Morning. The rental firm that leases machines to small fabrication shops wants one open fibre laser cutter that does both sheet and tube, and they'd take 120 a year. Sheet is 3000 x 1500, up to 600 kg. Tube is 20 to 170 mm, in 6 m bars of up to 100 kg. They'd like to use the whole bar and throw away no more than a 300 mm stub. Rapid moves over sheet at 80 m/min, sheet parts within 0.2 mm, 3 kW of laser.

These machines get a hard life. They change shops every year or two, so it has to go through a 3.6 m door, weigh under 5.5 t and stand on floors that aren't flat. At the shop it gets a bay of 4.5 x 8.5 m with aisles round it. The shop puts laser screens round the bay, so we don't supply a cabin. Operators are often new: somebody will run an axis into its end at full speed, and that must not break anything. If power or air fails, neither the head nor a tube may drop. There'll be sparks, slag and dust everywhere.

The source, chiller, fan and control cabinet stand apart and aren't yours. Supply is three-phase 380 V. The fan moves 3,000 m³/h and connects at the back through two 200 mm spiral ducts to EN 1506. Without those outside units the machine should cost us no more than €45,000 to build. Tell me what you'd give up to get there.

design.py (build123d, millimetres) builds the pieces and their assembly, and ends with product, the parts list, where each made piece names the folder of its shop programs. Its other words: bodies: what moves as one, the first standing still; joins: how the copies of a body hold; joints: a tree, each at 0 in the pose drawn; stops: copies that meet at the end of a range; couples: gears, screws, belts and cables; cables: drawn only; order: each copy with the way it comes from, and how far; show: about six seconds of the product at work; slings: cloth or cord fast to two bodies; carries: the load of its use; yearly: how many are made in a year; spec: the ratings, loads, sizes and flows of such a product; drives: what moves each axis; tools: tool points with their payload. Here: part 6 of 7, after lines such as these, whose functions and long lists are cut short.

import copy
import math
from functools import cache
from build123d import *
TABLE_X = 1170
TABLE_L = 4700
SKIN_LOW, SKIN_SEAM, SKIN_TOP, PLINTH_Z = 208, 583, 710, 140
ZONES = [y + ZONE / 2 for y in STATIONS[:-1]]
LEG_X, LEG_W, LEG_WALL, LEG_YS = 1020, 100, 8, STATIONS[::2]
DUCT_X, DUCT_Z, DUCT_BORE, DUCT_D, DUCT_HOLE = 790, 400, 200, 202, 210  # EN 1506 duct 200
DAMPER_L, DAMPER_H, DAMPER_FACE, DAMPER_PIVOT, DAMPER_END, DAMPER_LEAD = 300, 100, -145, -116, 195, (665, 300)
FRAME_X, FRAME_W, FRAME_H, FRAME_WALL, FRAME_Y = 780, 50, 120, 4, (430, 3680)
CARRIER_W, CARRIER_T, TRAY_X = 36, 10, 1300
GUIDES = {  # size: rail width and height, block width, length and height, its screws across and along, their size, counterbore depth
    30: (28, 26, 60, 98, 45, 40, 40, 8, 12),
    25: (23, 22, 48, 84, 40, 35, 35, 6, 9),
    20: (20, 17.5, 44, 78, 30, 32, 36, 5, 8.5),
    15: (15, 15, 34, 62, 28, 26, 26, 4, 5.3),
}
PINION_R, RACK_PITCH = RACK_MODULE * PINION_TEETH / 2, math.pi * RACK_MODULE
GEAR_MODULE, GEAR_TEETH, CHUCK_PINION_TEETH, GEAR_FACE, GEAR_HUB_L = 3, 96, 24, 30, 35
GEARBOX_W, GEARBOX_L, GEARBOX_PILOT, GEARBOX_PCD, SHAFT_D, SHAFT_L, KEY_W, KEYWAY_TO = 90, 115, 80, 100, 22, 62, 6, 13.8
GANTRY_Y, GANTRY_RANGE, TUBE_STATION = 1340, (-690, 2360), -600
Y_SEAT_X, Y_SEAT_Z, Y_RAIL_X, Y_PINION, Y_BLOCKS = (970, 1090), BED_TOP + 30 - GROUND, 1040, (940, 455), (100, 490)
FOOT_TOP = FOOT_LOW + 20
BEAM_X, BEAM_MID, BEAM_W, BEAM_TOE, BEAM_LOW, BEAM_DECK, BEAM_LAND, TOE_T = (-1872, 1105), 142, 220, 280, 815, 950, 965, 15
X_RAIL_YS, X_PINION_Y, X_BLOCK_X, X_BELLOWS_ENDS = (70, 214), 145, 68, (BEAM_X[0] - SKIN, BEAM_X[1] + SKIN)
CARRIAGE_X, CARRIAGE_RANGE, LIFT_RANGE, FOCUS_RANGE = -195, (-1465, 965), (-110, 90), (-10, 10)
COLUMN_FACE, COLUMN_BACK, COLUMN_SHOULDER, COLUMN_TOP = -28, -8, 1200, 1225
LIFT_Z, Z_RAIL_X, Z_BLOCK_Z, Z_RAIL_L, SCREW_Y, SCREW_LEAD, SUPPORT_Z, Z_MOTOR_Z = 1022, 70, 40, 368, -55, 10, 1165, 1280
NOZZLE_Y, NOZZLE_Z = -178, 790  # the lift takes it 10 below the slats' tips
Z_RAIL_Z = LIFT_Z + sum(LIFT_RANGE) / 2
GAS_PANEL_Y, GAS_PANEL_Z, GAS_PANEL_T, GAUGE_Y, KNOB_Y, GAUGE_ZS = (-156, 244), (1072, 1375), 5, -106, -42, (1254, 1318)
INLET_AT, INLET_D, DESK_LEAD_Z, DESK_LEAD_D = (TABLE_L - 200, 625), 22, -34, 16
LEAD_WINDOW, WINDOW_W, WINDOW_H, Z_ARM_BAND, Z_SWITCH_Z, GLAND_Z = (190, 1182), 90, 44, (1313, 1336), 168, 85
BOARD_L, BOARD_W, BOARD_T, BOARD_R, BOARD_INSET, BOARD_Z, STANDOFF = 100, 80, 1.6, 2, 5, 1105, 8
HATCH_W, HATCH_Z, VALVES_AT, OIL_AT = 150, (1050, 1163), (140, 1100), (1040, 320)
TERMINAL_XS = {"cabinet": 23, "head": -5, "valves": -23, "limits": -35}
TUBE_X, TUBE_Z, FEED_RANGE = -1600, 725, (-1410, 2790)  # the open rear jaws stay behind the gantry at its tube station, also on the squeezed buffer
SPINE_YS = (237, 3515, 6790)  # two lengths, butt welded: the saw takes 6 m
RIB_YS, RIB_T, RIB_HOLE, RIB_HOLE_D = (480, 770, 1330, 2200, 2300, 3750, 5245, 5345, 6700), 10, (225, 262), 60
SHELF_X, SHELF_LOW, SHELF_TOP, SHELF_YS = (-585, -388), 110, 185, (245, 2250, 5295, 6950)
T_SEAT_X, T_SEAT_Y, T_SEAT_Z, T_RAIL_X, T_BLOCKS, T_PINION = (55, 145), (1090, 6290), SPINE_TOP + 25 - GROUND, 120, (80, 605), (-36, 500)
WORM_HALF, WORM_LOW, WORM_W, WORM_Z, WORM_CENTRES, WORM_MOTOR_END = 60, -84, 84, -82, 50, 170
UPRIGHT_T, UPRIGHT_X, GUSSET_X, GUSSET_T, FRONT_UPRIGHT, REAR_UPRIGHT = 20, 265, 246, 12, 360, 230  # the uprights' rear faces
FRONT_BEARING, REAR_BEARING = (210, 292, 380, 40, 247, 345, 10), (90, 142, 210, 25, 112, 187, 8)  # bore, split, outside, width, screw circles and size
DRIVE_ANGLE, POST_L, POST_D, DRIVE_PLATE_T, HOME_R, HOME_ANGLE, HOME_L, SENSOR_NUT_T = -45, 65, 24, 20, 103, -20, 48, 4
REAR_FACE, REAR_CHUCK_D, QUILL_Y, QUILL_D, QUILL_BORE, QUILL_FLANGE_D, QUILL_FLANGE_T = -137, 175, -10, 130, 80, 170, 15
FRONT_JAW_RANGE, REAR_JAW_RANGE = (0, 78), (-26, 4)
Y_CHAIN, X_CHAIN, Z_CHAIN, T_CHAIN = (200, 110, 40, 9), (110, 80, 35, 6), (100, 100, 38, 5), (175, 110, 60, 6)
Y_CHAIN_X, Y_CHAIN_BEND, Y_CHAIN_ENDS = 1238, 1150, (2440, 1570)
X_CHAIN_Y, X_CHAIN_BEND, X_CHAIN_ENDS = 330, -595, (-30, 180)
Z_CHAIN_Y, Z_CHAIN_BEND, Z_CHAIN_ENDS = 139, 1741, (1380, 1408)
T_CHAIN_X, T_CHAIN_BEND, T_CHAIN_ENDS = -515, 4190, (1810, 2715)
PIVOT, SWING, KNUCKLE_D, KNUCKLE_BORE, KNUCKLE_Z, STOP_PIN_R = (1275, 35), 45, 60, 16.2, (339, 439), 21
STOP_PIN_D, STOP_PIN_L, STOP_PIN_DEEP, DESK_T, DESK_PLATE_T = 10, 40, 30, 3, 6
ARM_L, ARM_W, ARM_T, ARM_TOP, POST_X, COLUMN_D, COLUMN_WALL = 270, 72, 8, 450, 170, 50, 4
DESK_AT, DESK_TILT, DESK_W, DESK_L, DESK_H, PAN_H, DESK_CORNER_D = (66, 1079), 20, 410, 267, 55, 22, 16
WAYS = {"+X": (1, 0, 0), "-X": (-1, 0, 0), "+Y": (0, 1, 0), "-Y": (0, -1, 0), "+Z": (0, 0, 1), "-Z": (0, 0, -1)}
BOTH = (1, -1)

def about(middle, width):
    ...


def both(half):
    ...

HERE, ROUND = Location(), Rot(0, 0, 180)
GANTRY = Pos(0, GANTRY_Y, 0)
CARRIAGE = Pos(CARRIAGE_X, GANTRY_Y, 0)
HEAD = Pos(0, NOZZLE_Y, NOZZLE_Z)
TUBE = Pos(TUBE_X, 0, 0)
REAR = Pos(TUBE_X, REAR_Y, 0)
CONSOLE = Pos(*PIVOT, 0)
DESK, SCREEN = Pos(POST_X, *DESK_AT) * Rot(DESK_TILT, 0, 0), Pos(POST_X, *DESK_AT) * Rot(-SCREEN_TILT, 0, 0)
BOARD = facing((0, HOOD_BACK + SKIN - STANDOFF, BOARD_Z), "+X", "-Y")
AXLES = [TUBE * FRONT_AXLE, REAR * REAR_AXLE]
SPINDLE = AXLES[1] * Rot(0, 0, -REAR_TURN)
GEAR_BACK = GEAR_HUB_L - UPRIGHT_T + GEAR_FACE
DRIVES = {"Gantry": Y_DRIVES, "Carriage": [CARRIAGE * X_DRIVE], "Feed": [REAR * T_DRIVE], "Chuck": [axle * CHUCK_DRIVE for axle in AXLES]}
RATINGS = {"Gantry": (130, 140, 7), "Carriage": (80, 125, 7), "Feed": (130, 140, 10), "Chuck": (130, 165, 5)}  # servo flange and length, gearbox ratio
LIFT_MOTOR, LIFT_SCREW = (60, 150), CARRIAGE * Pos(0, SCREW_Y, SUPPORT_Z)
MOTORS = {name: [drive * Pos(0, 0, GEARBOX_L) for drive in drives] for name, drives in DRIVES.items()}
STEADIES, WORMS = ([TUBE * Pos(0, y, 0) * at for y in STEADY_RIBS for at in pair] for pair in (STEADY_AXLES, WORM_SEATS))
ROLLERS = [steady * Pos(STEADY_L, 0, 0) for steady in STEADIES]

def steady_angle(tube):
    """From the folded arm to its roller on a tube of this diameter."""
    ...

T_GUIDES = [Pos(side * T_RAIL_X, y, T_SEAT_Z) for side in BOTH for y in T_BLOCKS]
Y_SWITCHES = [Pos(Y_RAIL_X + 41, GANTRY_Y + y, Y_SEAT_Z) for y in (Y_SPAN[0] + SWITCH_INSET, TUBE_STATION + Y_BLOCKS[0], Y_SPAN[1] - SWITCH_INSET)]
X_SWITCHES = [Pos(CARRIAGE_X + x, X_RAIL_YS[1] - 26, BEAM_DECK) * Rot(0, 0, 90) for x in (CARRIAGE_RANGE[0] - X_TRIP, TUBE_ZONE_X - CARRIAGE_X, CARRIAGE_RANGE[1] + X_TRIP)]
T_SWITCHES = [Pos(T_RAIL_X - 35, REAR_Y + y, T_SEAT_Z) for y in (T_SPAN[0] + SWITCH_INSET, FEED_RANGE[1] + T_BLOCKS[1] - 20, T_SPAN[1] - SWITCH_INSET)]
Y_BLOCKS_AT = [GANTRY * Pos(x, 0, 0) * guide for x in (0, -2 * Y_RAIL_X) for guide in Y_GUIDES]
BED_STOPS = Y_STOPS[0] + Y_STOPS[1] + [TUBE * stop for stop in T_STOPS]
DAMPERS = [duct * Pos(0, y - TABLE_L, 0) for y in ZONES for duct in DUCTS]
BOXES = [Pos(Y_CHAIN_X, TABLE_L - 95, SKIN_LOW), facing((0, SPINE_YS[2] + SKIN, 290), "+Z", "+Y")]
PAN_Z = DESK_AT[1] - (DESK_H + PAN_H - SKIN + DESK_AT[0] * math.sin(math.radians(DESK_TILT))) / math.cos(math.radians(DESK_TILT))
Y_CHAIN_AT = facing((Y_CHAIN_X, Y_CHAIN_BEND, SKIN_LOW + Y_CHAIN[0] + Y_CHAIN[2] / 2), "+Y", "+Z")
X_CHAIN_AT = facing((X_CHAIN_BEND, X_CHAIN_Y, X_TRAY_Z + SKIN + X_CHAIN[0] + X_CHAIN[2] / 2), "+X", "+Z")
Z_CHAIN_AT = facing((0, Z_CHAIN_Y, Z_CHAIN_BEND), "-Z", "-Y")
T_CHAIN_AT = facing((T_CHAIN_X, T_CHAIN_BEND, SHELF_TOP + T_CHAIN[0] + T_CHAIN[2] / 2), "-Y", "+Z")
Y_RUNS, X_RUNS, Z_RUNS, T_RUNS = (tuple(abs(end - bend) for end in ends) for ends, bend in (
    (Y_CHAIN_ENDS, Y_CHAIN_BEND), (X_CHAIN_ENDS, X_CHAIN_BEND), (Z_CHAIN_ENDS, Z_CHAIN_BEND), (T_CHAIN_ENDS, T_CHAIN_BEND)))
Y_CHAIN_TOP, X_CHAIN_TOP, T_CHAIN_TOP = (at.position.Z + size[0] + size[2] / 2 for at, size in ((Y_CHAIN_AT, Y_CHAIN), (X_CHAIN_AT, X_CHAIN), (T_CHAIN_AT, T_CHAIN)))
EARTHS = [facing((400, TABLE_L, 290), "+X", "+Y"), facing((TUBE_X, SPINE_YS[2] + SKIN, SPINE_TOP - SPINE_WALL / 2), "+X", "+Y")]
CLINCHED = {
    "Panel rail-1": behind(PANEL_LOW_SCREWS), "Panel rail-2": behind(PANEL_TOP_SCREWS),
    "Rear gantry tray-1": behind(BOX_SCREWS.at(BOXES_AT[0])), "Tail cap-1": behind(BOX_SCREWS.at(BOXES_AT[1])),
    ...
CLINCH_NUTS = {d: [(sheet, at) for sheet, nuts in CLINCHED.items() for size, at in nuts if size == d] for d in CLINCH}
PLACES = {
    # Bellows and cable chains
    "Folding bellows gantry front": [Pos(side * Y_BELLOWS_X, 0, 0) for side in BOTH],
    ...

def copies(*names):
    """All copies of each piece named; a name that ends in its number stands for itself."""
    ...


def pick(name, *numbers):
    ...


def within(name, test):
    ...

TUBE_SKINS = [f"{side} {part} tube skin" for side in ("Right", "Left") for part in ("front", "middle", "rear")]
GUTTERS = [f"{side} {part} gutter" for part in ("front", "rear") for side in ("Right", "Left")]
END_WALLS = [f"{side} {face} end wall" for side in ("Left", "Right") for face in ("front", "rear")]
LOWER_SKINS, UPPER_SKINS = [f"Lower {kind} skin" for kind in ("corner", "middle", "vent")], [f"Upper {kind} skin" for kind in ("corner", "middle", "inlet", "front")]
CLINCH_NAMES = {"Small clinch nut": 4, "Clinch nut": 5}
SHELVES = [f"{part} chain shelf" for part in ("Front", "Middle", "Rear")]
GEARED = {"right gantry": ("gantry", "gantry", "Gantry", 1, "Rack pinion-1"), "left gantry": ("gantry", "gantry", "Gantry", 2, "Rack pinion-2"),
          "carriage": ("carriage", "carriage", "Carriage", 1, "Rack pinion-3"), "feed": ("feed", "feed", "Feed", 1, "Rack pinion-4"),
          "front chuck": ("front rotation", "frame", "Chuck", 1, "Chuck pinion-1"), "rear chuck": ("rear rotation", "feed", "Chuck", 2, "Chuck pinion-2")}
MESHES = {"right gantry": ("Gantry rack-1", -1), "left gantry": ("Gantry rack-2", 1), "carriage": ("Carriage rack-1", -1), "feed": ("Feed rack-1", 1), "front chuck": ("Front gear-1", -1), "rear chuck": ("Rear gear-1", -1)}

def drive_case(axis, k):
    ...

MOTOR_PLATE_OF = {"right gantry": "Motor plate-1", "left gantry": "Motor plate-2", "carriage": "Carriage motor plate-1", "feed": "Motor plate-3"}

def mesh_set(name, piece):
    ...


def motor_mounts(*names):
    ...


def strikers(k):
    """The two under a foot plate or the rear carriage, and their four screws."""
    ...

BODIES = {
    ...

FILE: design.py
    "lift screw": copies("Ball screw", "Support sleeve", "Coupling", "Lift rotor"),
    "lift": copies("Lift block", "Lift block screw", "Slide spacer", "Slide", "Nut block", "Nut block screw", "Ball nut", "Ball nut screw", "Cutting head", "Ceramic ring", "Nozzle", "Head screw", "Lift chain arm", "Lift arm screw", "Lift chain screw", "Lift chain nut"),
    "lens": copies("Focus lens"),
    "front spindle": copies("Front inner ring", "Front gear", "Front gear screw", "Front chuck"),
    "feed": copies("Folding bellows feed front", "Folding bellows feed rear", "Feed block", "Feed block washer", "Feed block screw", "Rear base", "Rear upright", "Rear gusset", "Rear outer ring", "Rear bearing screw", "Rotary union", "Union screw", "Rear shell", "Rear shell lid", "Rear shell screw", "Rear hood",
                   "Hood frame", "Hood back", "Rear hood screw", "Feed chain arm", "Feed arm screw", "Feed chain screw", "Feed chain nut", "Feed bellows screw", *pick("Drive post", 4, 5, 6), *pick("Post screw", 4, 5, 6), "Drive plate-2", "Home sensor-2", "Sensor nut-2",
                   *drive_case("Feed", 1), *drive_case("Chuck", 2), *motor_mounts("feed"), *strikers(3)),
    "rear spindle": copies("Rear inner ring", "Rear hub", "Rear gear", "Rear gear screw", "Quill", "Quill screw", "Rear chuck barrel", "Rear chuck", "Union shaft"),
    **{f"{end.lower()} jaw {k}": pick(f"{end} jaw", k) for end in ("Front", "Rear") for k in range(1, 5)},
    **{f"steady {k}": [f"{name}-{k}" for name in ("Steady shaft", "Steady arm", "Steady washer", "Steady arm screw", "Roller stud")] for k in range(1, len(STEADIES) + 1)},
    **{f"roller {k + 1}": [roller] for k, roller in enumerate(copies("Steady roller"))},
    **{f"damper {k + 1}": [blade] for k, blade in enumerate(copies("Damper blade"))},
    **{f"{name} pinion": [pinion, f"{axis} gearbox output-{k}", f"Pinion set screw-{n + 1}"] for n, (name, (_, _, axis, k, pinion)) in enumerate(GEARED.items())},
    **{f"{name} rotor": [f"{axis} rotor-{k}", f"{axis} gearbox input-{k}"] for name, (_, _, axis, k, _) in GEARED.items()},
    "console": copies("Arm top plate", "Arm lug", "Arm side", "Arm end", "Pivot bolt", "Pivot nut", "Friction washer", "Console post", "Collar", "Collar screw", "Desk pan", "Desk plate", "Desk", "Desk corner", "Screen case", "Screen gusset", "Panel PC", "Screen glass",
                      "PC screw", "Keypad", "Keypad screw", "Keyboard shelf", "Keyboard shelf screw", "Keyboard", "Mouse", "Stop button-1", "Button nut-1", "Post grommet", "Desk grommet"),
}
NUTS_IN = {sheet: [nut for name, d in CLINCH_NAMES.items() for nut, (host, _) in zip(copies(name), CLINCH_NUTS[d]) if host == sheet] for sheet in CLINCHED}
for body in BODIES.values():
    body += [nut for one in body for nut in NUTS_IN.get(one, [])]


def join(how, firsts, *seconds):
    return [[a, b, how] for a in copies(*[firsts] if isinstance(firsts, str) else firsts) for b in copies(*seconds)]


def pairs(how, firsts, seconds):
    return [[a, b, how] for a, b in zip(firsts, seconds)]


SIDE_MEMBERS, SPINES = copies("Right side member", "Left side member"), copies("Front spine", "Rear spine")
JOINS = [
    *join("weld", ["Cross member", "End member", "Drawer runner"], *SIDE_MEMBERS),
    *pairs("weld", copies("Right gantry seat", "Left gantry seat"), SIDE_MEMBERS), *pairs("weld", copies("Skin carrier"), SIDE_MEMBERS),
    *pairs("weld", copies("Leg"), [member for member in SIDE_MEMBERS for _ in LEG_YS]), *pairs("weld", copies("Sole plate"), copies("Leg")),
    *pairs("weld", copies("Zone floor"), copies("Cross member")), *join("weld", "Tray bracket", "Right side member"), *join("weld", "Frame end", "Frame rail", "Comb", "Duct shield"), *pairs("weld", copies("Duct shield"), copies("Slat ledge")),
    *pairs("weld", copies("Slat ledge"), copies("Frame rail")), *join("rests", "Slat", "Slat ledge"), *[[drawer, runner, "rests"] for k, drawer in enumerate(copies("Scrap drawer")) for runner in copies("Drawer runner")[2 * k:][:2]],
    *join("weld", "Front panel", "Panel rail"), *pairs("weld", copies("Shelf end"), copies(*SHELVES[::2])),
    *join("weld", "Front spine", "Rear spine"), *join("weld", ["Right feed seat", "Left feed seat"], *SPINES), *pairs("weld", copies(*GUTTERS), [spine for spine in SPINES for _ in BOTH]),
    *[[one, SPINES[at.position.Y > SPINE_YS[1]], "weld"] for name in ("Bearer", "Right rib", "Left rib") for one, at in zip(copies(name), PLACES[name])],
    *join("weld", "End cap-1", *END_WALLS[:2]), *join("weld", "End cap-2", *END_WALLS[2:]), *join("weld", END_WALLS[0], END_WALLS[1]), *join("weld", END_WALLS[2], END_WALLS[3]),
    *join("weld", "Right hood wall", "Left hood wall", "Chain sleeve"), *join("weld", "Chain sleeve-1", "Chain sleeve-2"),
    *join("weld", "Pedestal base", "Front upright", "Front gusset"), *join("weld", "Front upright", "Front gusset"), *join("weld", "Ring band", "Face ring"),
    *join("press", "Pedestal dowel", "Pedestal base"), *join("weld", "Guard sleeve", "Chuck guard"), *join("weld", "Motor shield", "Slag shelf"), *join("rests", "Slag box", "Slag shelf"),
    *join("weld", "Rear base", "Rear upright", "Rear gusset"), *join("weld", "Rear upright", "Rear gusset"), *join("weld", "Rear shell", "Rear shell lid"), *join("weld", "Rear hood", "Hood frame", "Hood back"),
    *join("weld", "Bracket web", "Bracket plate", "Knuckle"), *join("press", "Stop pin", "Knuckle"),
    *join("weld", "Arm side", "Arm top plate", "Arm lug", "Arm end"), *join("weld", "Arm top plate", "Arm end", "Console post"),
    *join("weld", "Desk plate", "Collar", "Desk pan"), *join("weld", ["Desk pan", "Desk corner"], "Desk"), *join("weld", "Screen gusset", "Desk", "Screen case"), *join("rests", ["Keyboard", "Mouse"], "Keyboard shelf"),
    *join("weld", "Tray arm", "Carriage chain tray"),
    *[[nut, sheet, "press"] for sheet, nuts in NUTS_IN.items() for nut in nuts], *join("press", "Standoff", "Service hatch"),
    *pairs("press", copies("Post grommet", "Desk grommet", "Inlet grommet", "Window grommet"), copies("Console post", "Desk", "Upper inlet skin", "Cheek-1")), *join("press", "Damper grommet", "Rear surround"),
    *pairs("glue", copies("Gauge dial", "Screen glass"), copies("Gauge", "Panel PC")),  # both come fitted in their units, the dial under a bezel
    *[[*BODIES[f"{name} rotor"], "press"] for name in GEARED], *join("press", "Coupling", "Ball screw", "Lift rotor"),
    *join("press", "Ball screw", "Support sleeve"),  # a push fit that the unit's lock nut holds against the shoulder
]


def joint(name, kind, on, moves, datum, way="+Z", travel=None, **words):
    """The axis is one of the datum's."""
    axis = (datum * Pos(WAYS[way])).position - datum.position
    return {"name": name, "type": kind, "on": on, "moves": moves, "at": list(datum.position), "axis": list(axis), **({"range": list(travel)} if travel else {}), **words}


JOINTS = [  # gantry and rear carriage share the room over the tube bed: one runs only while the other stands on its switch
    joint("gantry", "slide", "frame", "gantry", Y_BLOCKS_AT[0], "+Y", GANTRY_RANGE, after={"feed": FEED_RANGE[1]}),
    joint("carriage", "slide", "gantry", "carriage", CARRIAGE * Pos(0, X_RAIL_YS[0], BEAM_LAND), "+X", CARRIAGE_RANGE),
    joint("lift", "slide", "carriage", "lift", CARRIAGE * Pos(Z_RAIL_X, COLUMN_FACE, LIFT_Z), "+Z", LIFT_RANGE),
    joint("lift screw", "hinge", "carriage", "lift screw", LIFT_SCREW),
    joint("focus", "slide", "lift", "lens", CARRIAGE * HEAD * Pos(0, 0, 220), "+Z", FOCUS_RANGE),
    joint("feed", "slide", "frame", "feed", REAR * T_GUIDES[0], "+Y", FEED_RANGE, after={"gantry": TUBE_STATION}),
    joint("front rotation", "hinge", "frame", "front spindle", AXLES[0] * Pos(0, 0, -UPRIGHT_T - FRONT_BEARING[3] / 2)),
    joint("rear rotation", "hinge", "feed", "rear spindle", AXLES[1] * Pos(0, 0, -UPRIGHT_T - REAR_BEARING[3] / 2)),
    *[joint(f"{end.lower()} jaw {k + 1}", "slide", f"{end.lower()} spindle", f"{end.lower()} jaw {k + 1}", at * Pos(r, 0, 0), "-X", travel)
      for end, r, travel in (("Front", 150, FRONT_JAW_RANGE), ("Rear", 50, REAR_JAW_RANGE)) for k, at in enumerate(PLACES[f"{end} jaw"])],
    *[joint(f"{name} {part}", "hinge", on, f"{name} {part}", DRIVES[axis][k - 1] * Pos(0, 0, z)) for name, (_, on, axis, k, _) in GEARED.items() for part, z in (("pinion", 0), ("rotor", GEARBOX_L))],
    *[joint(f"steady {k + 1}", "hinge", "frame", f"steady {k + 1}", at, "+Z", (0, steady_angle(20)), after={"feed": FEED_RANGE[1]}) for k, at in enumerate(WORMS)],
    *[joint(f"roller {k + 1}", "hinge", f"steady {k + 1}", f"roller {k + 1}", at) for k, at in enumerate(ROLLERS)],
    *[joint(f"damper {k + 1}", "hinge", "frame", f"damper {k + 1}", at * Pos(DAMPER_PIVOT, 0, 0), "+Y", (0, 90)) for k, at in enumerate(DAMPERS)],
    joint("console", "hinge", "frame", "console", CONSOLE * Pos(0, 0, sum(KNUCKLE_Z) / 2), "+Z", both(SWING), holds_by=["Friction washer-2", "Knuckle-1"]),
]
COUPLES = [
    *[{"follows": f"{name} pinion", "drive": axis_joint, "between": [pinion, MESHES[name][0]],
       "ratio": MESHES[name][1] * (GEAR_TEETH / CHUCK_PINION_TEETH if axis == "Chuck" else math.degrees(1 / PINION_R))} for name, (axis_joint, _, axis, _, pinion) in GEARED.items()],
    *[{"follows": f"{name} rotor", "drive": f"{name} pinion", "ratio": RATINGS[axis][2], "between": [f"{axis} gearbox input-{k}", f"{axis} gearbox output-{k}"], "unit": True} for name, (_, _, axis, k, _) in GEARED.items()],
    {"follows": "lift screw", "drive": "lift", "ratio": -360 / SCREW_LEAD, "between": ["Ball screw-1", "Ball nut-1"], "unit": True},
]


def drive(name, case, rotor, rated, speed, overload=3, **words):
    return {"joint": name, "by": [case, rotor], "rated": rated, "peak": overload * rated, "speed": speed, **words}


MOTIONS = [
    drive("gantry", "Gantry motor-1", "Gantry rotor-1", 2400, 1340),  # both gantry motors, 2 x 5.4 N m x 7 x 0.95 / 30 mm, stand under the right one's name
    drive("carriage", "Carriage motor-1", "Carriage rotor-1", 530, 1340),  # 2.4 N m x 7 x 0.95 / 30 mm
    drive("lift", "Lift motor-1", "Lift rotor-1", 720, 500, brake=True),  # 1.27 N m on a lead of 10 x 0.9
    drive("focus", "Cutting head-1", "Focus lens-1", 60, 100, 1),
    drive("feed", "Feed motor-1", "Feed rotor-1", 1700, 900),  # 5.4 N m x 10 x 0.95 / 30 mm
    *[drive(f"{end} rotation", f"Chuck motor-{k}", f"Chuck rotor-{k}", 155, 900) for k, end in ((1, "front"), (2, "rear"))],  # 8.3 N m x 20 x 0.93
    *[drive(f"{end.lower()} jaw {k}", f"{end} chuck-1", f"{end} jaw-{k}", 1500, 50, 1) for end in ("Front", "Rear") for k in range(1, 5)],  # the cylinders move the jaws in self-centring pairs
    *[drive(f"steady {k}", f"Steady gear motor-{k}", f"Steady shaft-{k}", 70, 40, 1, brake=True) for k in range(1, len(STEADIES) + 1)],  # 3 N m x 60 x 0.4, and the worm holds it; 1.5 m of the heaviest tube ask 47
    *[drive(f"damper {k}", f"Damper-{k}", f"Damper blade-{k}", 2, 36, 1) for k in range(1, len(DAMPERS) + 1)],
]


# Order of assembly. Screws and nuts on moving links, and all set screws, go in with medium thread locker.
def put(way, travel, *names):
    """Sets pieces in from a side; a sheet gets its clinch nuts on the bench."""
    ones = [one for name in names for one in ([name] if name[0] == "@" else copies(name))]
    plain = [one for one in ones if one not in NUTS_IN]
    return ([{"put": plain, "from": list(WAYS.get(way, way)), "travel": travel}] if plain else []) + [step for one in ones if one in NUTS_IN for step in aside(f"{one.lower()} with nuts", way, travel, first(one))]


def first(*names):
    return [{"put": copies(*names)}] + [step for one in copies(*names) for step in drive_in(*NUTS_IN.get(one, []), travel=4)]


def along(datum, way):
    return tuple(round(v, 6) for v in (datum * Pos(WAYS[way])).position - datum.position)


def drive_in(*names, travel=None):
    """Screws and studs, each along its own axis."""
    steps = {}
    for one in copies(*names):
        name, k = one.rsplit("-", 1)
        places = PLACES[name]
        steps.setdefault((along(list(places)[int(k) - 1], "+Z"), travel or places.length + 2), []).append(one)
    return [{"put": ones, "from": list(way), "travel": far} for (way, far), ones in steps.items()]


def aside(name, way, travel, *steps):
    """Builds a group on the bench and sets it in."""
    return [{"group": name, "steps": [step for some in steps for step in some]}] + put(way, travel, "@" + name)


def geared(name):
    """Gearbox, pinion and motor onto their plate."""
    _, _, axis, k, pinion = GEARED[name]
    datum, four, set_screw = DRIVES[axis][k - 1], range(4 * k - 3, 4 * k + 1), BODIES[f"{name} pinion"][2]
    return (put(along(datum, "+Z"), 80, *[f"{axis} gearbox{part}-{k}" for part in ("", " output", " input")]) + drive_in(*pick(f"{axis} gearbox screw", *four))
            + put(along(datum, "-Z"), 50, pinion) + drive_in(set_screw) + put(along(datum, "+Z"), 60, f"{axis} motor-{k}", f"{axis} rotor-{k}") + drive_in(*pick(f"{axis} motor screw", *four)))

def meshed(name):
    """A rack drive goes in from above; its plate is pushed to the backlash against a dial gauge, and screwed tight."""
    return aside(f"{name} drive", "+Z", 90, first(MOTOR_PLATE_OF[name]), geared(name)) + put("+Z", 10, *mesh_set(name, "Mesh washer")) + drive_in(*mesh_set(name, "Mesh screw"))


def with_strikers(k):
    return put("-Z", 20, *strikers(k)[:2]) + drive_in(*strikers(k)[2:])


def bed_stops(*numbers):
    return [step for k in numbers for step in aside(f"bed stop {k}", "+Z", 70, first(f"Bed stop-{k}"), put(along(BED_STOPS[k - 1], "-Y"), 20, f"Bed buffer-{k}"), drive_in(*pick("Buffer screw", 2 * k - 1, 2 * k)))]


def beam_stops():
    return [step for k in (1, 2) for step in aside(f"beam stop {k}", "+Z", 50, first(f"Beam stop-{k}"), drive_in(*pick("Beam buffer", 2 * k - 1, 2 * k), travel=12))]


def steadies():
    """The gear motors come up through the gutters; the arms go on from above, with their rollers."""
    arms = [step for k, at in enumerate(STEADIES, 1) for step in aside(f"steady arm {k}", along(at, "+Z"), 12, first(f"Steady arm-{k}"), put(along(at, "-Z"), 15, f"Roller stud-{k}", f"Steady roller-{k}")) + put(along(at, "+Z"), 5, f"Steady washer-{k}")]
    return put("-Z", 70, "Steady gear motor", "Steady shaft") + drive_in("Steady motor screw") + arms + drive_in("Steady arm screw")


def dampers():
    """They and their screws come down between two combs, and then outward onto the ducts."""
    ways_in = [[[-side * 250, 0, 0], [0, 0, 500]] for side in BOTH]
    return ([{"put": copies("Damper")[k::2] + copies("Damper blade")[k::2], "path": path} for k, path in enumerate(ways_in)]
            + [{"put": within("Damper screw", lambda p: side * p.X > 0), "path": path} for side, path in zip(BOTH, ways_in)])


def on_table(name):
    return within(name, lambda p: p.X > -TABLE_X)


def on_tube_bed(name):
    return within(name, lambda p: p.X < -TABLE_X)


def from_the_sides(travel, *names):
    return [step for way, right in (("+X", True), ("-X", False)) for step in put(way, travel, *[one for name in names for one in within(name, lambda p: (p.Y < TABLE_L / 2) == right)])]


def chuck_drive(k, name):
    three = range(3 * k - 2, 3 * k + 1)
    return put("+Y", 150, *pick("Drive post", *three)) + aside(f"{name} drive", "+Y", 120, first(f"Drive plate-{k}"), geared(name), put("+Y", 70, f"Home sensor-{k}"), put("+Y", 20, f"Sensor nut-{k}")) + drive_in(*pick("Post screw", *three), travel=420)


TUBE_BED_STEPS = [
    *first("Front spine"), *put("+Y", 50, "Rear spine"), *put("-Z", 50, "Bearer"), *put("+Z", 50, "Right feed seat", "Left feed seat"), *put("+X", 50, "Right rib"), *put("-X", 50, "Left rib"),
    *put("+Z", 100, *GUTTERS[:2]), *put("+Z", 100, *GUTTERS[2:]), *steadies(),
    *put("-Z", 30, *on_tube_bed("Foot lock nut")), *put("-Z", 70, *on_tube_bed("Levelling foot")), *put("+X", 50, "Bed tie"), *drive_in("Tie screw"),
    *put("+Z", 60, "Feed rail", "Feed rack"), *drive_in("Feed rail screw", "Feed rack screw"), *put("-Y", 200 - FEED_RANGE[0], *pick("Feed block", 1, 3)), *put("+Y", 200 + FEED_RANGE[1], *pick("Feed block", 2, 4)),
    *put("+Z", 40, *on_tube_bed("Bed limit switch")), *drive_in(*on_tube_bed("Bed switch screw")), *bed_stops(5, 6), *drive_in(*on_tube_bed("Bed stop screw")),
    *aside("front shelf", "-X", 250, first(SHELVES[0]), put("-Y", 20, "Shelf end-1")), *put("-X", 250, SHELVES[1]), *aside("rear shelf", "-X", 250, first(SHELVES[2]), put("+Y", 20, "Shelf end-2")), *drive_in("Shelf screw"),
    *put("+Z", 80, "Front trunking"), *put("+Z", 80, "Rear trunking"), *drive_in("Trunking screw"), *put("+Z", 50, "Front trunking lid"), *put("+Z", 50, "Rear trunking lid"), *drive_in("Lid screw"),
]
REAR_CHUCK_STEPS = [
    *aside("rear carriage", "+Z", 100, first("Rear base"), put("+Z", 50, "Rear upright"), put("+Z", 50, "Rear gusset"), with_strikers(3)), *put("+Z", 10, "Feed block washer"), *drive_in("Feed block screw"), *meshed("feed"),
    *put("-Y", 60, "Rear outer ring", "Rear inner ring"), *drive_in("Rear bearing screw", travel=60),
    *aside("rear chuck", "-Y", 60, first("Quill"), put("-Y", 40, "Rear chuck barrel", "Rear chuck", "Rear jaw"), drive_in("Quill screw")), *put("+Y", 80, "Rear hub"), *put("+Y", 40, "Rear gear"), *drive_in("Rear gear screw"),
    *chuck_drive(2, "rear chuck"), *put("+Y", 40, "Union shaft", "Rotary union"), *drive_in("Union screw"),
    *aside("rear shell", "-Y", 420, first("Rear shell"), put("+Z", 20, "Rear shell lid")), *drive_in("Rear shell screw"),
    *aside("rear hood", "+Z", 480, first("Rear hood"), put("-Y", 30, "Hood frame"), put("+Y", 30, "Hood back")), *drive_in("Rear hood screw"),
    *put("+Z", 130, "Folding bellows feed front", "Folding bellows feed rear"), *drive_in("Feed bellows anchor screw", "Feed bellows screw"),
]
FRONT_CHUCK_STEPS = [
    *aside("pedestal", "+Z", 150, first("Pedestal base"), put("+Z", 50, "Front upright"), put("+Z", 50, "Front gusset")), *drive_in("Pedestal screw"), *put("+Z", 40, "Pedestal dowel"),
    *put("-Y", 60, "Front outer ring", "Front inner ring"), *drive_in("Front bearing screw", travel=70), *put("-Y", 80, "Front chuck", "Front jaw", "Air inlet"), *drive_in("Inlet screw"),
    *put("+Y", 80, "Front gear"), *drive_in("Front gear screw"), *chuck_drive(1, "front chuck"),
    {"group": "guard", "steps": first("Chuck guard") + put("-Y", 30, "Guard sleeve") + put("+X", 40, "Stop button-2") + put("-X", 40, "Button nut-2")},
    {"put": ["@guard"], "path": [[0, 12, 0], [0, 0, 620]]}, *drive_in("Guard screw-2"), {"put": copies("Slot cover"), "path": [[0, 20, 0], [0, 0, -48], [-135, 0, 0], [0, 0, 600]]}, *drive_in("Slot cover screw"),
    *aside("slag shelf", "-X", 450, first("Slag shelf"), put("+Z", 20, "Motor shield")), *drive_in("Slag shelf screw", "Guard screw-1"), *put("-X", 250, "Slag box"),
    *aside("front shell", "-Y", 260, first("Front shell"), put("-Y", 30, "Ring post"), aside("ring", "-Y", 70, first("Face ring"), put("+Y", 20, "Ring band")), drive_in("Ring screw")), *drive_in("Front shell screw"),
]
TUBE_SKIN_STEPS = [
    *put("+X", 60, *TUBE_SKINS[:3]), *put("-X", 60, *TUBE_SKINS[3:]), *drive_in("Tube skin screw"),
    *put("+Z", 450, "Energy chain of feed"), *drive_in("Feed chain anchor screw"), *put("-X", 60, "Feed chain arm"), *drive_in("Feed arm screw", "Feed chain screw"), *drive_in("Feed chain nut", travel=8),
    *aside("tail", "+Y", 100, first("Tail cap"), put("+Y", 40, "Stop button-3"), put("-Y", 40, "Button nut-3")),
    *drive_in("Tail screw"), *put("+Y", 10, "Earth lug-2"), *drive_in("Earth screw-2"), *put("+Y", 30, "Connector box-2"), *drive_in(*on_tube_bed("Box screw")),
    *put("-Y", 240, "Apron"), *drive_in("Apron screw"), *aside("band", "-Y", 60, first("Front band"), put("+Z", 20, "Notch strip"), drive_in("Strip screw")), *drive_in("Band screw"),
]
ORDER = [
    # Sheet bed
    *first("Right side member"), *put("-X", 100, "Cross member", "End member"), *put("-X", 100, "Left side member"), *put("+Z", 50, "Right gantry seat", "Left gantry seat"),
    *put("+X", 50, "Skin carrier-1"), *put("-X", 50, "Skin carrier-2"), *put("-Z", 50, "Zone floor"), *put("-Z", 50, "Leg", "Tray bracket", "Drawer runner"), *put("-Z", 50, "Sole plate"),
    *put("-Z", 30, *on_table("Foot lock nut")), *put("-Z", 70, *on_table("Levelling foot")),
    *put("+Z", 300, "Hopper ridge", "Front ridge"), *drive_in("Ridge screw"), *put("+X", 2100, "Scrap drawer"),
    *aside("slat frame", "+Z", 150, first("Frame rail-1"), put("+X", 50, "Frame end"), put("+Z", 120, "Comb"), put("+X", 50, "Frame rail-2"), put("+Z", 120, "Duct shield"), put("+Z", 120, "Slat ledge")),
    *drive_in("Slat frame screw", travel=FRAME_H + 15), *put("+Z", 100, "Front deck", "Rear deck"), *drive_in("Deck screw", "Deck lip screw"),
    *put("+Z", 60, "Gantry rail"), *drive_in("Gantry rail screw"), *put("-Y", 900, *pick("Gantry block", 1, 3)), *put("+Y", 2600, *pick("Gantry block", 2, 4)),
    *put("+Z", 60, "Gantry rack"), *drive_in("Gantry rack screw"),
    *put("+Z", 60, *on_table("Bed limit switch")), *drive_in(*on_table("Bed switch screw")), *bed_stops(1, 2, 3, 4), *drive_in(*on_table("Bed stop screw")),
    # Gantry
    *[step for k, side, way in ((1, "Right", "-X"), (2, "Left", "+X")) for step in aside(f"{side.lower()} gantry foot", "+Z", 100, first(f"Foot plate-{k}"), with_strikers(k),
                                                                                        put(way, 120, f"{side} foot guard"), drive_in(*pick("Foot guard screw", 2 * k - 1, 2 * k)))],
    *put("+Z", 10, "Gantry block washer"), *drive_in("Gantry block screw"), *meshed("right gantry"), *meshed("left gantry"), *put("+Z", 70, "Oil distributor"), *drive_in("Distributor screw"),
    *put("+Z", 100, "Folding bellows gantry front", "Folding bellows gantry rear"), *drive_in("Gantry bellows anchor screw", "Gantry bellows screw"),
    *put("+Z", 350, "Motor cover"), *drive_in("Motor cover screw"),
    # Table skins
    *put("+X", 60, "Bracket spacer"), *from_the_sides(120, *LOWER_SKINS), *put("+X", 250, "Front gantry tray", "Rear gantry tray"), *put("-X", 120, "Side plinth"), *drive_in("Skin low screw"),
    *from_the_sides(80, *UPPER_SKINS[:2]), *put("+X", 80, "Upper inlet skin"), *put("+X", 10, "Inlet grommet"), *put("-X", 80, "Upper front skin"), *drive_in("Skin top screw"),
    *put("-Y", 100, "Front surround"), *put("+Y", 100, "Rear surround"), *drive_in("Surround screw"), *aside("panel", "-Y", 60, first("Front panel"), put("+Y", 50, "Panel rail")), *drive_in("Panel low screw", travel=130), *drive_in("Panel top screw", travel=75),
    *put("-Z", 80, "Front plinth", "Rear plinth"), *drive_in("Plinth screw"),
    *put("+Y", TABLE_L - 450, "Fume duct"), *drive_in("Duct screw"), *put("+Y", 10, "Damper grommet"),
    *dampers(), *put("+Z", 90, "Slat"),
    *put("+Y", 60, "Oil pump"), *drive_in("Pump screw"), *put("+Y", 10, "Earth lug-1"), *drive_in("Earth screw-1"), *put("+Z", 80, "Connector box-1"), *drive_in(*on_table("Box screw")),
    *put("+Z", 500, "Energy chain of gantry"), *drive_in("Gantry chain anchor screw"), *put("+Z", 100, "Gantry chain arm"), *drive_in("Gantry arm screw", "Gantry chain screw"), *drive_in("Gantry chain nut", travel=8),
    # Beam
    *put("+Z", 120, "Riser"),
    *aside("beam", "+Z", 200, first("Beam"), put("+Z", 40, "Carriage rail", "Carriage rack"), drive_in("Carriage rail screw", "Carriage rack screw"),
           put("-X", 1620, *pick("Carriage block", 1, 3)), put("+X", 1150, *pick("Carriage block", 2, 4)),
           put("+Z", 40, "Beam limit switch"), drive_in("Beam switch screw"),
           beam_stops(), drive_in("Beam stop screw")), *drive_in("Riser screw"),
    *aside("tray", "+Z", 150, first("Carriage chain tray"), put("-Z", 20, "Tray arm")), *drive_in("Tray arm screw"),
    # Carriage
    *aside("saddle", "+Z", 100, first("Saddle"), put("-Z", 20, "Saddle striker"), drive_in("Saddle striker screw"), put("+Z", 50, "Cheek-2"),
           aside("right cheek", "+Z", 50, first("Cheek-1"), put("-X", 20, "Gas valves"), drive_in("Valve screw")), drive_in("Cheek screw")), *drive_in("Carriage block screw"), *meshed("carriage"),
    *put("+Z", 100, "Folding bellows carriage left", "Folding bellows carriage right"), *drive_in("Carriage bellows anchor screw", "Carriage bellows screw"),
    *aside("left end housing", "+Z", 320, first("End cap-1"), put("-Y", 40, END_WALLS[0]), put("+Y", 40, END_WALLS[1])),
    *aside("right end housing", "+Z", 320, first("End cap-2"), put("-Y", 40, END_WALLS[2]), put("+Y", 40, END_WALLS[3])), *drive_in("End housing screw"),
    *put("-Y", 50, "Beam skirt"), *put("-Z", 80, "Spark brush"), *drive_in("Skirt screw", "Brush screw"),
    *put("+Z", 320, "Energy chain of carriage"), *drive_in("Carriage chain anchor screw"),
    *put("-Y", 50, "Column"), *drive_in("Column screw"), *put("-Y", 40, "Lift rail"), *drive_in("Lift rail screw"),
    *put("+Z", 280, *pick("Lift block", 1, 3)), *put("+Z", 180, *pick("Lift block", 2, 4)),
    *put("-Y", 40, "Lift limit switch"), *drive_in("Lift switch screw"),
    *aside("lift drive", "-Y", 100, first("Screw support", "Support sleeve"),
           aside("ball screw", "-Z", 100, first("Ball screw", "Ball nut"), put("-Z", 180, "Nut block"), drive_in("Ball nut screw")),
           put("+Z", 70, "Coupling"), put("+Z", 50, "Lift motor", "Lift rotor"), drive_in("Lift motor screw")), *drive_in("Support screw"),
    *put("-Y", 50, "Slide spacer"), *put("-Y", 50, "Slide"), *drive_in("Lift block screw", "Nut block screw"),
    *put("+X", 160, "Lift chain arm"), *drive_in("Lift arm screw"),
    *aside("hood", "+Z", 650, first("Right hood wall"), put("-X", 60, "Left hood wall"), put("+Z", 30, "Chain sleeve-1"), put("+Z", 120, "Chain sleeve-2")), *drive_in("Hood screw"), *put("+X", 20, "Window grommet"),
    *aside("hatch", "+Y", 26, first("Service hatch"), put("+Y", 10, "Standoff"), put("-Y", 20, "Terminal board"), drive_in("Board screw")), *drive_in("Hatch screw"),
    *put("-X", 30, "Gas panel"), *drive_in("Gas panel screw"), *put("-X", 50, "Gauge", "Gauge dial", "Regulator"), *put("+X", 30, "Panel nut"),
    *put("+Z", 500, "Energy chain of lift"), *drive_in("Lift chain anchor screw", "Lift chain screw"), *drive_in("Lift chain nut", travel=8),
    *put("+X", 60, "Carriage chain arm"), *drive_in("Carriage arm screw", "Carriage chain screw"), *drive_in("Carriage chain nut", travel=8),
    *put("-Y", 150, "Cutting head", "Focus lens", "Ceramic ring", "Nozzle"), *drive_in("Head screw"), *put("-Y", 120, "Hood door"), *drive_in("Door screw"),
    # Tube unit: built beside the table, pushed up to it and bolted on
    *aside("tube unit", "-X", 1000, TUBE_BED_STEPS, REAR_CHUCK_STEPS, FRONT_CHUCK_STEPS, TUBE_SKIN_STEPS), *drive_in("Tongue screw"),
    # Console
    *aside("bracket", "+X", 40, first("Bracket plate"), put("+X", 20, "Bracket web"), put("+X", 20, "Knuckle")), *drive_in("Bracket screw"),
    *put("+Z", 20, "Friction washer-2"), *put("-Z", 20, "Friction washer-1"),
    *aside("arm", "+X", 100, first("Arm top plate"), put("-Z", 20, "Arm side"), put("-Z", 100, "Arm end"), put("-X", 90, "Arm lug"), put("+Z", 60, "Console post"), put("-Z", 20, "Post grommet")),
    *put("+Z", 45, "Stop pin"), *put("+Z", 160, "Pivot bolt"), *put("-Z", 30, "Pivot nut"),
    *aside("desk", "+Z", 100, first("Desk pan"), put(along(DESK, "+Z"), 30, "Desk plate"), put("-Z", 30, "Collar"), put(along(DESK, "+Z"), 20, "Desk"), put(along(DESK, "+Z"), 60, "Desk corner"), put(along(DESK, "+Y"), 10, "Desk grommet"), put("+Y", 20, "Screen gusset"), put(along(SCREEN, "+Z"), 20, "Screen case"),
           put(along(SCREEN, "+Y"), 110, "Panel PC", "Screen glass"), drive_in("PC screw"), put(along(DESK, "+Z"), 70, "Keypad"), drive_in("Keypad screw"),
           put("+X", 40, "Stop button-1"), put("-X", 40, "Button nut-1"), put(along(DESK, "+Z"), 50, "Keyboard shelf"), drive_in("Keyboard shelf screw")), *drive_in("Collar screw"),
    *put("+Z", 30, "Keyboard", "Mouse"),
]

# Electrics and media. Source, chiller, gas and the cabinet stand apart. Their leads and hoses plug into the two connector boxes;
# the fibre has no plug there: it lies in the split glands of the table's box and runs unbroken from the source to the head.
#   380 V three-phase, 40 A, in the cabinet: the main contactor and seven servo drives.
#   Drive 1 and 2, 7 A rated, 21 A peak: gantry motors. Drive 3, 5 A, 14 A: carriage motor. Drive 4, 3 A, 9 A, with its 24 V brake output: lift motor.
#   Drive 5, 7 A, 21 A: feed motor. Drive 6 and 7, 11 A, 32 A: chuck motors. Each has one hybrid lead for power, encoder and brake.
#   48 V 20 A: one lead with power and bus along each side of the tube bed, looped through three steadies of 3 A.
#   24 V 10 A, one lead each: console (PC, keypad and stop button, 3 A), oil pump (1 A), both tube bed stop buttons, both home sensors, each long
#   axis's three switches (to the controller's inputs), each duct's four dampers (power and bus, 1 A; those of the zone under the nozzle are open),
#   and the terminal board (3 A). That feeds the head, both gas valves and the lift's limit switches, and passes on the head's height signal,
#   the RS-485 pair that commands and reads the focus servo, and the servo's ready contact.
#   Stop: any of the three buttons opens a two-channel safety relay. That opens both interlock channels of the laser source, takes the 24 V from
#   the gas valves' outputs, lets the lift's brake fall in, and drops the contactor once the drives have braked. Key switch and emission lamp are on the source.
#   Zones: a second relay holds gantry and feed to a creep unless the feed stands on its parking switch or the gantry on its station switch;
#   the beam's middle switch latches the carriage's low speed, and lets it on over the tube bed only while the gantry is at its station.
#   Each pair of steadies folds before the rear carriage comes to it, and the feed waits for that signal.
#   Air at 6 bar: each chuck is double-acting, with two hoses from a bistable 5/2 valve in the cabinet, and pilot check valves in the chuck
#   keep its grip if air, power or a hose fails. A pressure switch on each hose, at the valve, stops rotation, feed and beam under 5 bar.
#   Two water hoses run to the head; oxygen and nitrogen each pass a regulator, a solenoid valve and a check valve into the head's one hose.
#   The pump oils the gantry's blocks; the other guides and the ball nut are greased by hand.
#   Each bed has its own earth screw; the moving links are earthed through their motors' leads. The cabinet holds a breaker for each drive and supply.
RUBBER, FIBRE, WATER, GAS, OIL, EARTH = "black rubber", "#d9822b plastic", "#2f5fc0 plastic", "#3c78d8 plastic", "#d8c890 plastic", "#7fae2a plastic"
FIBRE_BEND = Z_CHAIN[0]  # no bend is tighter than the lift's chain; the source is ordered with the slim 8 mm delivery cable that may flex at this radius


def lead(d, finish, *legs):
    """A lead through corners, each leg given in the datum of its body. A fourth number is that corner's radius."""
    corners = [(body, (datum * Pos(p[:3])).position, p[3] if len(p) > 3 else 3 * d + 1) for body, datum, points in legs for p in points]
    ways = [(b[1] - a[1]).normalized() for a, b in zip(corners, corners[1:])]
    through = []
    for (body, point, radius), before, after in zip(corners, ways[:1] + ways, ways + ways[-1:]):
        reach = radius * math.tan(math.radians(before.get_angle(after)) / 2)
        for at, way in ((point - before * reach, before), (point + after * reach, after)):
            if not through or math.dist(through[-1][1], tuple(at)) > 2:
                through.append([body, [round(v, 2) for v in at], [round(v, 4) for v in way]])
    return {"d": d, "finish": finish, "through": through}


def in_chain(fixed, moving, datum, size, runs, lane, layer=0):
    r = size[0] - layer
    return (fixed, datum, [(runs[0], lane, -r)]), (moving, datum, [(-r, lane, -r, r), (-r, lane, r, r), (runs[1], lane, r)])


Y_LOW, Y_HIGH, X_LOW = (at.position.Z + side * size[0] for at, size, side in ((Y_CHAIN_AT, Y_CHAIN, -1), (Y_CHAIN_AT, Y_CHAIN, 1), (X_CHAIN_AT, X_CHAIN, -1)))
BOX_FRONT, BOX_SIDE, BOX_Y = BOXES[0].position.Y - 65, 65, SPINE_YS[2] + 60
Y_PLUG_Z, X_PLUG_Z, T_PLUG_Z = (MOTORS[axis][0].position.Z + RATINGS[axis][1] - 40 for axis in ("Gantry", "Carriage", "Feed"))
PORT_TOP, SOCKET_TOP, LIFT_LANES = NOZZLE_Z + 345, NOZZLE_Z + 440, (6, 15, 24, 34, 44)


def to_gantry(k, fibre=False):
    """Lane k of eleven, from the box through the gantry's chain."""
    lane = 9.6 * (5 - k)
    through_box = [(Y_CHAIN_X, BOX_FRONT + y, SKIN_LOW + GLAND_Z, FIBRE_BEND) for y in (142, -60)] + [(Y_CHAIN_X - lane, BOX_FRONT - 600, Y_LOW, FIBRE_BEND)]
    return ("frame", HERE, through_box if fibre else [(Y_CHAIN_X - lane, BOX_FRONT, Y_LOW)]), *in_chain("frame", "gantry", Y_CHAIN_AT, Y_CHAIN, Y_RUNS, lane)


def to_gantry_motor(k, y, *end):
    x = Y_CHAIN_X + 9.6 * (k - 5)
    return *to_gantry(k), ("gantry", GANTRY, [(x, y, Y_HIGH), (x, y, Y_PLUG_Z), *[(*p, Y_PLUG_Z) for p in end]])


def to_carriage(k, *end, bend=()):
    """Lane k of eight, on through the carriage's chain and round into the hood."""
    x, lane, z = Y_CHAIN_X + 9.6 * (k - 2), 9.3 * (k - 3.5), LEAD_WINDOW[1]
    y, back, turn = X_CHAIN_Y + lane, LEAD_WINDOW[0] - lane, (X_CHAIN_Y - LEAD_WINDOW[0]) / 2 + lane
    far = X_CHAIN_ENDS[1] - CARRIAGE_X + 5 + turn
    return (*to_gantry(k + 3, bool(bend)), ("gantry", GANTRY, [(x, y, Y_HIGH, *bend), (x, y, X_LOW, *bend)]), *in_chain("gantry", "carriage", GANTRY * X_CHAIN_AT, X_CHAIN, X_RUNS, lane),
            ("carriage", CARRIAGE, [(far, y, z, turn), (far, back, z, turn), *[(p[0], back if p[1] is None else p[1], *p[2:]) for p in end]]))


def to_head(k, port):
    """Lane k of four, over the lift's chain and down to a port of the head."""
    x, beside, y, z = LIFT_LANES[k], 64 + 8 * k, NOZZLE_Y + port[1], Z_ARM_BAND[1] + 6
    hose = [(x, Z_CHAIN_Y - Z_CHAIN[0], z), (beside, 4 * k - 12, z), (beside, y, z), (port[0], y, PORT_TOP + 40), (port[0], y, PORT_TOP)]
    return *in_chain("carriage", "lift", CARRIAGE * Z_CHAIN_AT, Z_CHAIN, Z_RUNS, x), ("lift", CARRIAGE, hose)


def fibre_to_head():
    """In the outer lane of each chain; it sweeps past the lift's motor into the head's socket."""
    x, z = LIFT_LANES[4], SOCKET_TOP + FIBRE_BEND + 2
    sweep = [(*corner, FIBRE_BEND) for corner in ((x, Z_CHAIN_Y - Z_CHAIN[0], z + 45), (x + 10, SCREW_Y + 2, z), (0, NOZZLE_Y, z), (0, NOZZLE_Y, SOCKET_TOP))]
    return (*to_carriage(7, (x, None, LEAD_WINDOW[1], FIBRE_BEND), (*under_lift_chain(4), FIBRE_BEND), bend=[FIBRE_BEND]),
            *in_chain("carriage", "lift", CARRIAGE * Z_CHAIN_AT, Z_CHAIN, (Z_RUNS[0], Z_RUNS[1] - 50), x), ("lift", CARRIAGE, sweep))


def under_lift_chain(k, z=1340):
    return LIFT_LANES[k], Z_CHAIN_Y + Z_CHAIN[0], z


def rib_lane(side, k):
    """Lane k of three by three in the ribs' holes."""
    return side * (RIB_HOLE[0] + 13 * (k % 3 - 1)), RIB_HOLE[1] + 13 * (k // 3 - 1)


def through_ribs(side, k, y):
    """From the tube bed's box forward to y."""
    (x, z), start = rib_lane(side, k), BOX_Y + 13 * (k % 3 - 2)
    return x, [(side * BOX_SIDE, start, z), (x, start, z), (x, y, z)]


def looped(start, lane, sockets, reach):
    """Leads along a lane toward the front, from unit to unit; each unit has two sockets that look to the rear."""
    way_in = lambda x, y, z: [(lane[0], y + reach, lane[1]), (x, y + reach, z), (x, y, z)]
    way_out = lambda x, y, z: [(x, y, z), (x, y + reach / 2, z), (lane[0], y + reach / 2, lane[1])]
    return [before + way_in(*unit[0]) for before, unit in zip([start] + [way_out(*unit[1]) for unit in sockets], sockets)]


def to_steadies(side):
    sockets = [[tuple((TUBE.inverse() * worm * Pos(WORM_MOTOR_END, y - WORM_CENTRES, 0)).position) for y in both(12)] for worm in WORMS[side < 0::2][::-1]]
    return looped(through_ribs(side, 8, 0)[1][:2], rib_lane(side, 8), sockets, 50)


def to_dampers(side):
    x, z = side * DAMPER_LEAD[0], DAMPER_LEAD[1]
    out, low, back = Y_CHAIN_X - 30 - 8 * side, 236 + 6 * side, TABLE_L + 70
    sockets = [[(x + dx, y + DAMPER_END, DUCT_Z) for dx in both(8)] for y in ZONES[::-1]]
    return looped([(out, BOX_FRONT + 130, low), (out, back, low), (x, back, low), (x, back, z)], (x, z), sockets, 32)


def to_rear_carriage(k, *end):
    """Lane k of five, under the skin into the trunking, through the feed chain and along the carriage's left side."""
    lane, y, low, high = (34, 18, -12, -24, -36)[k], 710 - 20 * k, SHELF_TOP + 20, T_CHAIN_TOP - T_CHAIN[2] / 2
    x, ribs = through_ribs(-1, k, y)
    across, z, side = (42, 25, 46, 35, 24)[k], high + (-13, 5)[k > 1], -274 - 12 * (1, 0, 4, 3, 2)[k]
    return (("frame", TUBE, [*ribs, (x - 30, y, low), (T_CHAIN_X + lane, y, low), (T_CHAIN_X + lane, T_CHAIN_ENDS[0] - 50, low)]), *in_chain("frame", "feed", TUBE * T_CHAIN_AT, T_CHAIN, T_RUNS, lane)[:1],
            ("feed", TUBE * T_CHAIN_AT, [(-T_CHAIN[0], lane, -T_CHAIN[0], T_CHAIN[0]), (-T_CHAIN[0], lane, T_CHAIN[0], T_CHAIN[0])]),
            ("feed", REAR, [(T_CHAIN_X + lane, across, z), (side, across, z), *[(side if p[0] is None else p[0], p[1], p[2] or z) for p in end]]))


def to_front_chuck(k, y, z, *end):
    x, ribs = through_ribs(1, k, y)
    return ("frame", TUBE, [*ribs, (x, y, z), *[(x if p[0] is None else p[0], *p[1:]) for p in end]]),


INSIDE, BOARD_Y, BOARD_TOP = 66, BOARD.position.Y - 6, BOARD_Z + BOARD_W / 2
CABINET_X, HEAD_X, VALVES_X, LIMITS_X = TERMINAL_XS.values()
OIL_X, OIL_Y, OIL_TOP, NIPPLE_Z = Y_CHAIN_X - 48, OIL_AT[1], FOOT_TOP + 20, Y_SEAT_Z + 32
BEAM_SWITCH_Y = X_SWITCHES[0].position.Y
BEAM_SWITCH_XS, TABLE_SWITCH_YS, FEED_SWITCH_YS = sorted(at.position.X for at in X_SWITCHES), sorted(at.position.Y for at in Y_SWITCHES), sorted(at.position.Y for at in T_SWITCHES)
SWITCH_X, FEED_SWITCH_X, SENSOR_END = Y_SWITCHES[0].position.X, T_SWITCHES[0].position.X, GEAR_BACK + 2 + HOME_L
CABLES = [
    # Gantry
    lead(10, RUBBER, *to_gantry_motor(1, 340, (1045, 340), (1045, 526), (Y_PINION[0] + 12, 526))),
    lead(10, RUBBER, *to_gantry_motor(2, 320, (-Y_PINION[0], 320), (-Y_PINION[0], Y_PINION[1] - 77))),
    lead(4, RUBBER, *to_gantry(0), ("gantry", GANTRY, [(1190, 300, Y_HIGH), (1190, 300, 742), (1112, 300, 742), (1112, BEAM_SWITCH_Y, 742), (1112, BEAM_SWITCH_Y, BEAM_DECK + 10), (BEAM_SWITCH_XS[2] + 18, BEAM_SWITCH_Y, BEAM_DECK + 10)])),
    *[lead(4, RUBBER, ("gantry", GANTRY, [(x, BEAM_SWITCH_Y, BEAM_DECK + 3) for x in (a + 18, b - 18)])) for a, b in zip(BEAM_SWITCH_XS, BEAM_SWITCH_XS[1:])],
    # Carriage and head
    lead(10, RUBBER, *to_carriage(0, (62, None, LEAD_WINDOW[1]), (62, None, 1285), (46, X_PINION_Y, 1285), (46, X_PINION_Y, X_PLUG_Z + 12))),
    lead(8, RUBBER, *to_carriage(1, (INSIDE + 10, None, LEAD_WINDOW[1]), (INSIDE + 10, None, 1320), (-72, 180, 1320), (-72, SCREW_Y, 1390), (-42, SCREW_Y, 1390))),
    lead(8, RUBBER, *to_carriage(2, (80, None, LEAD_WINDOW[1]), (CABINET_X, BOARD_Y, LEAD_WINDOW[1]), (CABINET_X, BOARD_Y, BOARD_TOP))),
    lead(8, FIBRE, *fibre_to_head()),
    *[lead(6, WATER, *to_carriage(3 + k, (82, None, LEAD_WINDOW[1]), (82, None, 1345 - 10 * k), (LIFT_LANES[k], None, 1345 - 10 * k), under_lift_chain(k, 1345 - 10 * k)), *to_head(k, (-26, y))) for k, y in enumerate((26, -26))],
    *[lead(8, GAS, *to_carriage(5 + k, (58 + 10 * k, None, LEAD_WINDOW[1]), (58 + 10 * k, 92 - 10 * k, LEAD_WINDOW[1]), (-74, 92 - 10 * k, 1268 + 22 * k), (-50, KNOB_Y, z), (-81, KNOB_Y, z))) for k, z in enumerate(GAUGE_ZS)],
    *[lead(4, GAS, ("carriage", CARRIAGE, [(-95, KNOB_Y - 8, z), (-95, GAUGE_Y + 8, z)])) for z in GAUGE_ZS],
    *[lead(8, GAS, ("carriage", CARRIAGE, [(-88, KNOB_Y + 8, z), (-88, 58 + 10 * k, z), (80, 58 + 10 * k, 1240 + 10 * k), (80, 58 + 10 * k, 1076 + 14 * k), (80, 102, 1076 + 14 * k)])) for k, z in enumerate(GAUGE_ZS)],
    lead(8, GAS, ("carriage", CARRIAGE, [(78, 178, 1082), (78, 242, 1082), (78, 242, 1215), (LIFT_LANES[3], 244, 1275), under_lift_chain(3)]), *to_head(3, (26, -26))),
    lead(6, RUBBER, ("carriage", CARRIAGE, [(HEAD_X, BOARD_Y, BOARD_TOP), (HEAD_X, BOARD_Y, 1185), (LIFT_LANES[2], BOARD_Y, 1250), under_lift_chain(2)]), *to_head(2, (26, 26))),
    lead(5, RUBBER, ("carriage", CARRIAGE, [(VALVES_X, BOARD_Y, BOARD_TOP), (VALVES_X, BOARD_Y, 1165), (VALVES_X, 212, 1165), (81, 212, 1165), (81, 121, 1165), (81, 121, 1138)])),
    lead(4, RUBBER, ("carriage", CARRIAGE, [(LIMITS_X, BOARD_Y, BOARD_TOP), (LIMITS_X, BOARD_Y, 1216), (-80, 215, 1216), (-80, 70, 1216), (-100, 30, 1216), (-100, -37, 1216), (-100, -37, Z_RAIL_Z + Z_SWITCH_Z + 18)])),
    lead(4, RUBBER, ("carriage", CARRIAGE, [(-102, -37, Z_RAIL_Z + z) for z in both(Z_SWITCH_Z - 18)])),
    # Table and console
    lead(4, RUBBER, ("frame", HERE, [(1200, BOX_FRONT, 280), (1200, INLET_AT[0], 280), (1200, *INLET_AT), (1107, *INLET_AT), (1107, INLET_AT[0] - 30, 650), (1107, TABLE_SWITCH_YS[2], 650), (SWITCH_X + 9, TABLE_SWITCH_YS[2], 650)])),
    *[lead(4, RUBBER, ("frame", HERE, [(SWITCH_X, y, Y_SEAT_Z + 3) for y in (a + 18, b - 18)])) for a, b in zip(TABLE_SWITCH_YS, TABLE_SWITCH_YS[1:])],
    *[lead(4, RUBBER, ("frame", HERE, points)) for side in BOTH for points in to_dampers(side)],
    lead(6, RUBBER, ("frame", HERE, [(Y_CHAIN_X, BOX_FRONT + 130, 270), (Y_CHAIN_X, TABLE_L + 40, 270), (-300, TABLE_L + 40, 270), (-300, TABLE_L + 40, 337)])),
    lead(8, RUBBER, ("frame", HERE, [(1275, BOX_FRONT, 262), (1275, BOX_FRONT - 60, 262), (TRAY_X - 2, BOX_FRONT - 160, 245), (TRAY_X - 2, BOX_FRONT - 340, 213), (TRAY_X - 2, 520, 213), (1200, 330, 286), (1200, 110, 286), (PIVOT[0] - 28, PIVOT[1] + 8, 286)]),
         ("console", CONSOLE, [(35, 0, 286), (95, 0, 360), (POST_X, 0, 360), (POST_X, 0, PAN_Z)]), ("console", CONSOLE * DESK, [(0, -92, DESK_T - DESK_H)])),
    lead(6, RUBBER, ("console", CONSOLE * DESK, [(0, -30, DESK_LEAD_Z), (0, 14, DESK_LEAD_Z), (0, 47, -80)]), ("console", CONSOLE * SCREEN, [(0, 120, -25), (0, 120, 60), (0, 78, 60)])),
    lead(4, RUBBER, ("console", CONSOLE * DESK, [(DESK_W / 2 - 32, -170, -32), (140, -170, -36)])),
    # Earth, and oil for the gantry's blocks
    lead(4, EARTH, ("frame", HERE, [(Y_CHAIN_X + 20, BOX_FRONT + 130, 290), (Y_CHAIN_X + 20, TABLE_L + 15, 290), (470, TABLE_L + 15, 290)]), ("frame", EARTHS[0], [(35, 0, 3), (18, 0, 3)])),
    lead(4, EARTH, ("frame", EARTHS[1], [(55, 30, 40), (55, 0, 40), (35, 0, 3), (18, 0, 3)])),

    lead(4, OIL, ("frame", HERE, [(-260, TABLE_L + 35, 485), (-200, TABLE_L + 35, 485), (-160, TABLE_L + 35, 545), (OIL_X, TABLE_L + 35, 545), (OIL_X, BOX_FRONT - 60, 545), (OIL_X, BOX_FRONT - 60, Y_LOW + 9)]),
         *in_chain("frame", "gantry", Y_CHAIN_AT, Y_CHAIN, Y_RUNS, Y_CHAIN_X - OIL_X, 9), ("gantry", GANTRY, [(OIL_X, OIL_Y - 8, Y_HIGH - 9), (OIL_X, OIL_Y - 8, 742), (OIL_AT[0], OIL_Y - 8, 742), (OIL_AT[0], OIL_Y - 8, OIL_TOP)])),
    lead(4, OIL, ("gantry", GANTRY, [(x, OIL_Y + 8, z) for x, z in ((OIL_AT[0], OIL_TOP), (OIL_AT[0], 895), (-OIL_AT[0], 895), (-OIL_AT[0], OIL_TOP))])),
    *[lead(4, OIL, ("gantry", GANTRY, [(side * x, OIL_Y + way * 10, z) for x, z in ((OIL_AT[0] + 10, OIL_TOP - 10), (1098, OIL_TOP - 10), (1098, NIPPLE_Z), (Y_RAIL_X, NIPPLE_Z))] + [(side * Y_RAIL_X, y - way * GUIDES[30][3] / 2, NIPPLE_Z)]))
      for side in BOTH for way, y in zip((-1, 1), Y_BLOCKS)],
    # Tube bed
    *[lead(6, GAS, ("rear spindle", SPINDLE, [(x, 0, GEAR_BACK - 15), (x, 0, REAR_FACE - REAR_UPRIGHT + 52)])) for x in both(4.5)],
    lead(10, RUBBER, *to_rear_carriage(0, (None, 300, None), (None, 385, T_PLUG_Z), (T_PINION[0], 385, T_PLUG_Z), (T_PINION[0], T_PINION[1] - 77, T_PLUG_Z))),
    lead(10, RUBBER, *to_rear_carriage(1, (None, 400, None), (None, 625, 527), (127, 625, 527), (127, 567, 527))),
    *[lead(8, GAS, *to_rear_carriage(2 + k, (None, 270, None), (None, 370, z), (0, 370, z), (0, REAR_UPRIGHT + GEAR_BACK + 62, z))) for k, z in enumerate(about(TUBE_Z, 20))],
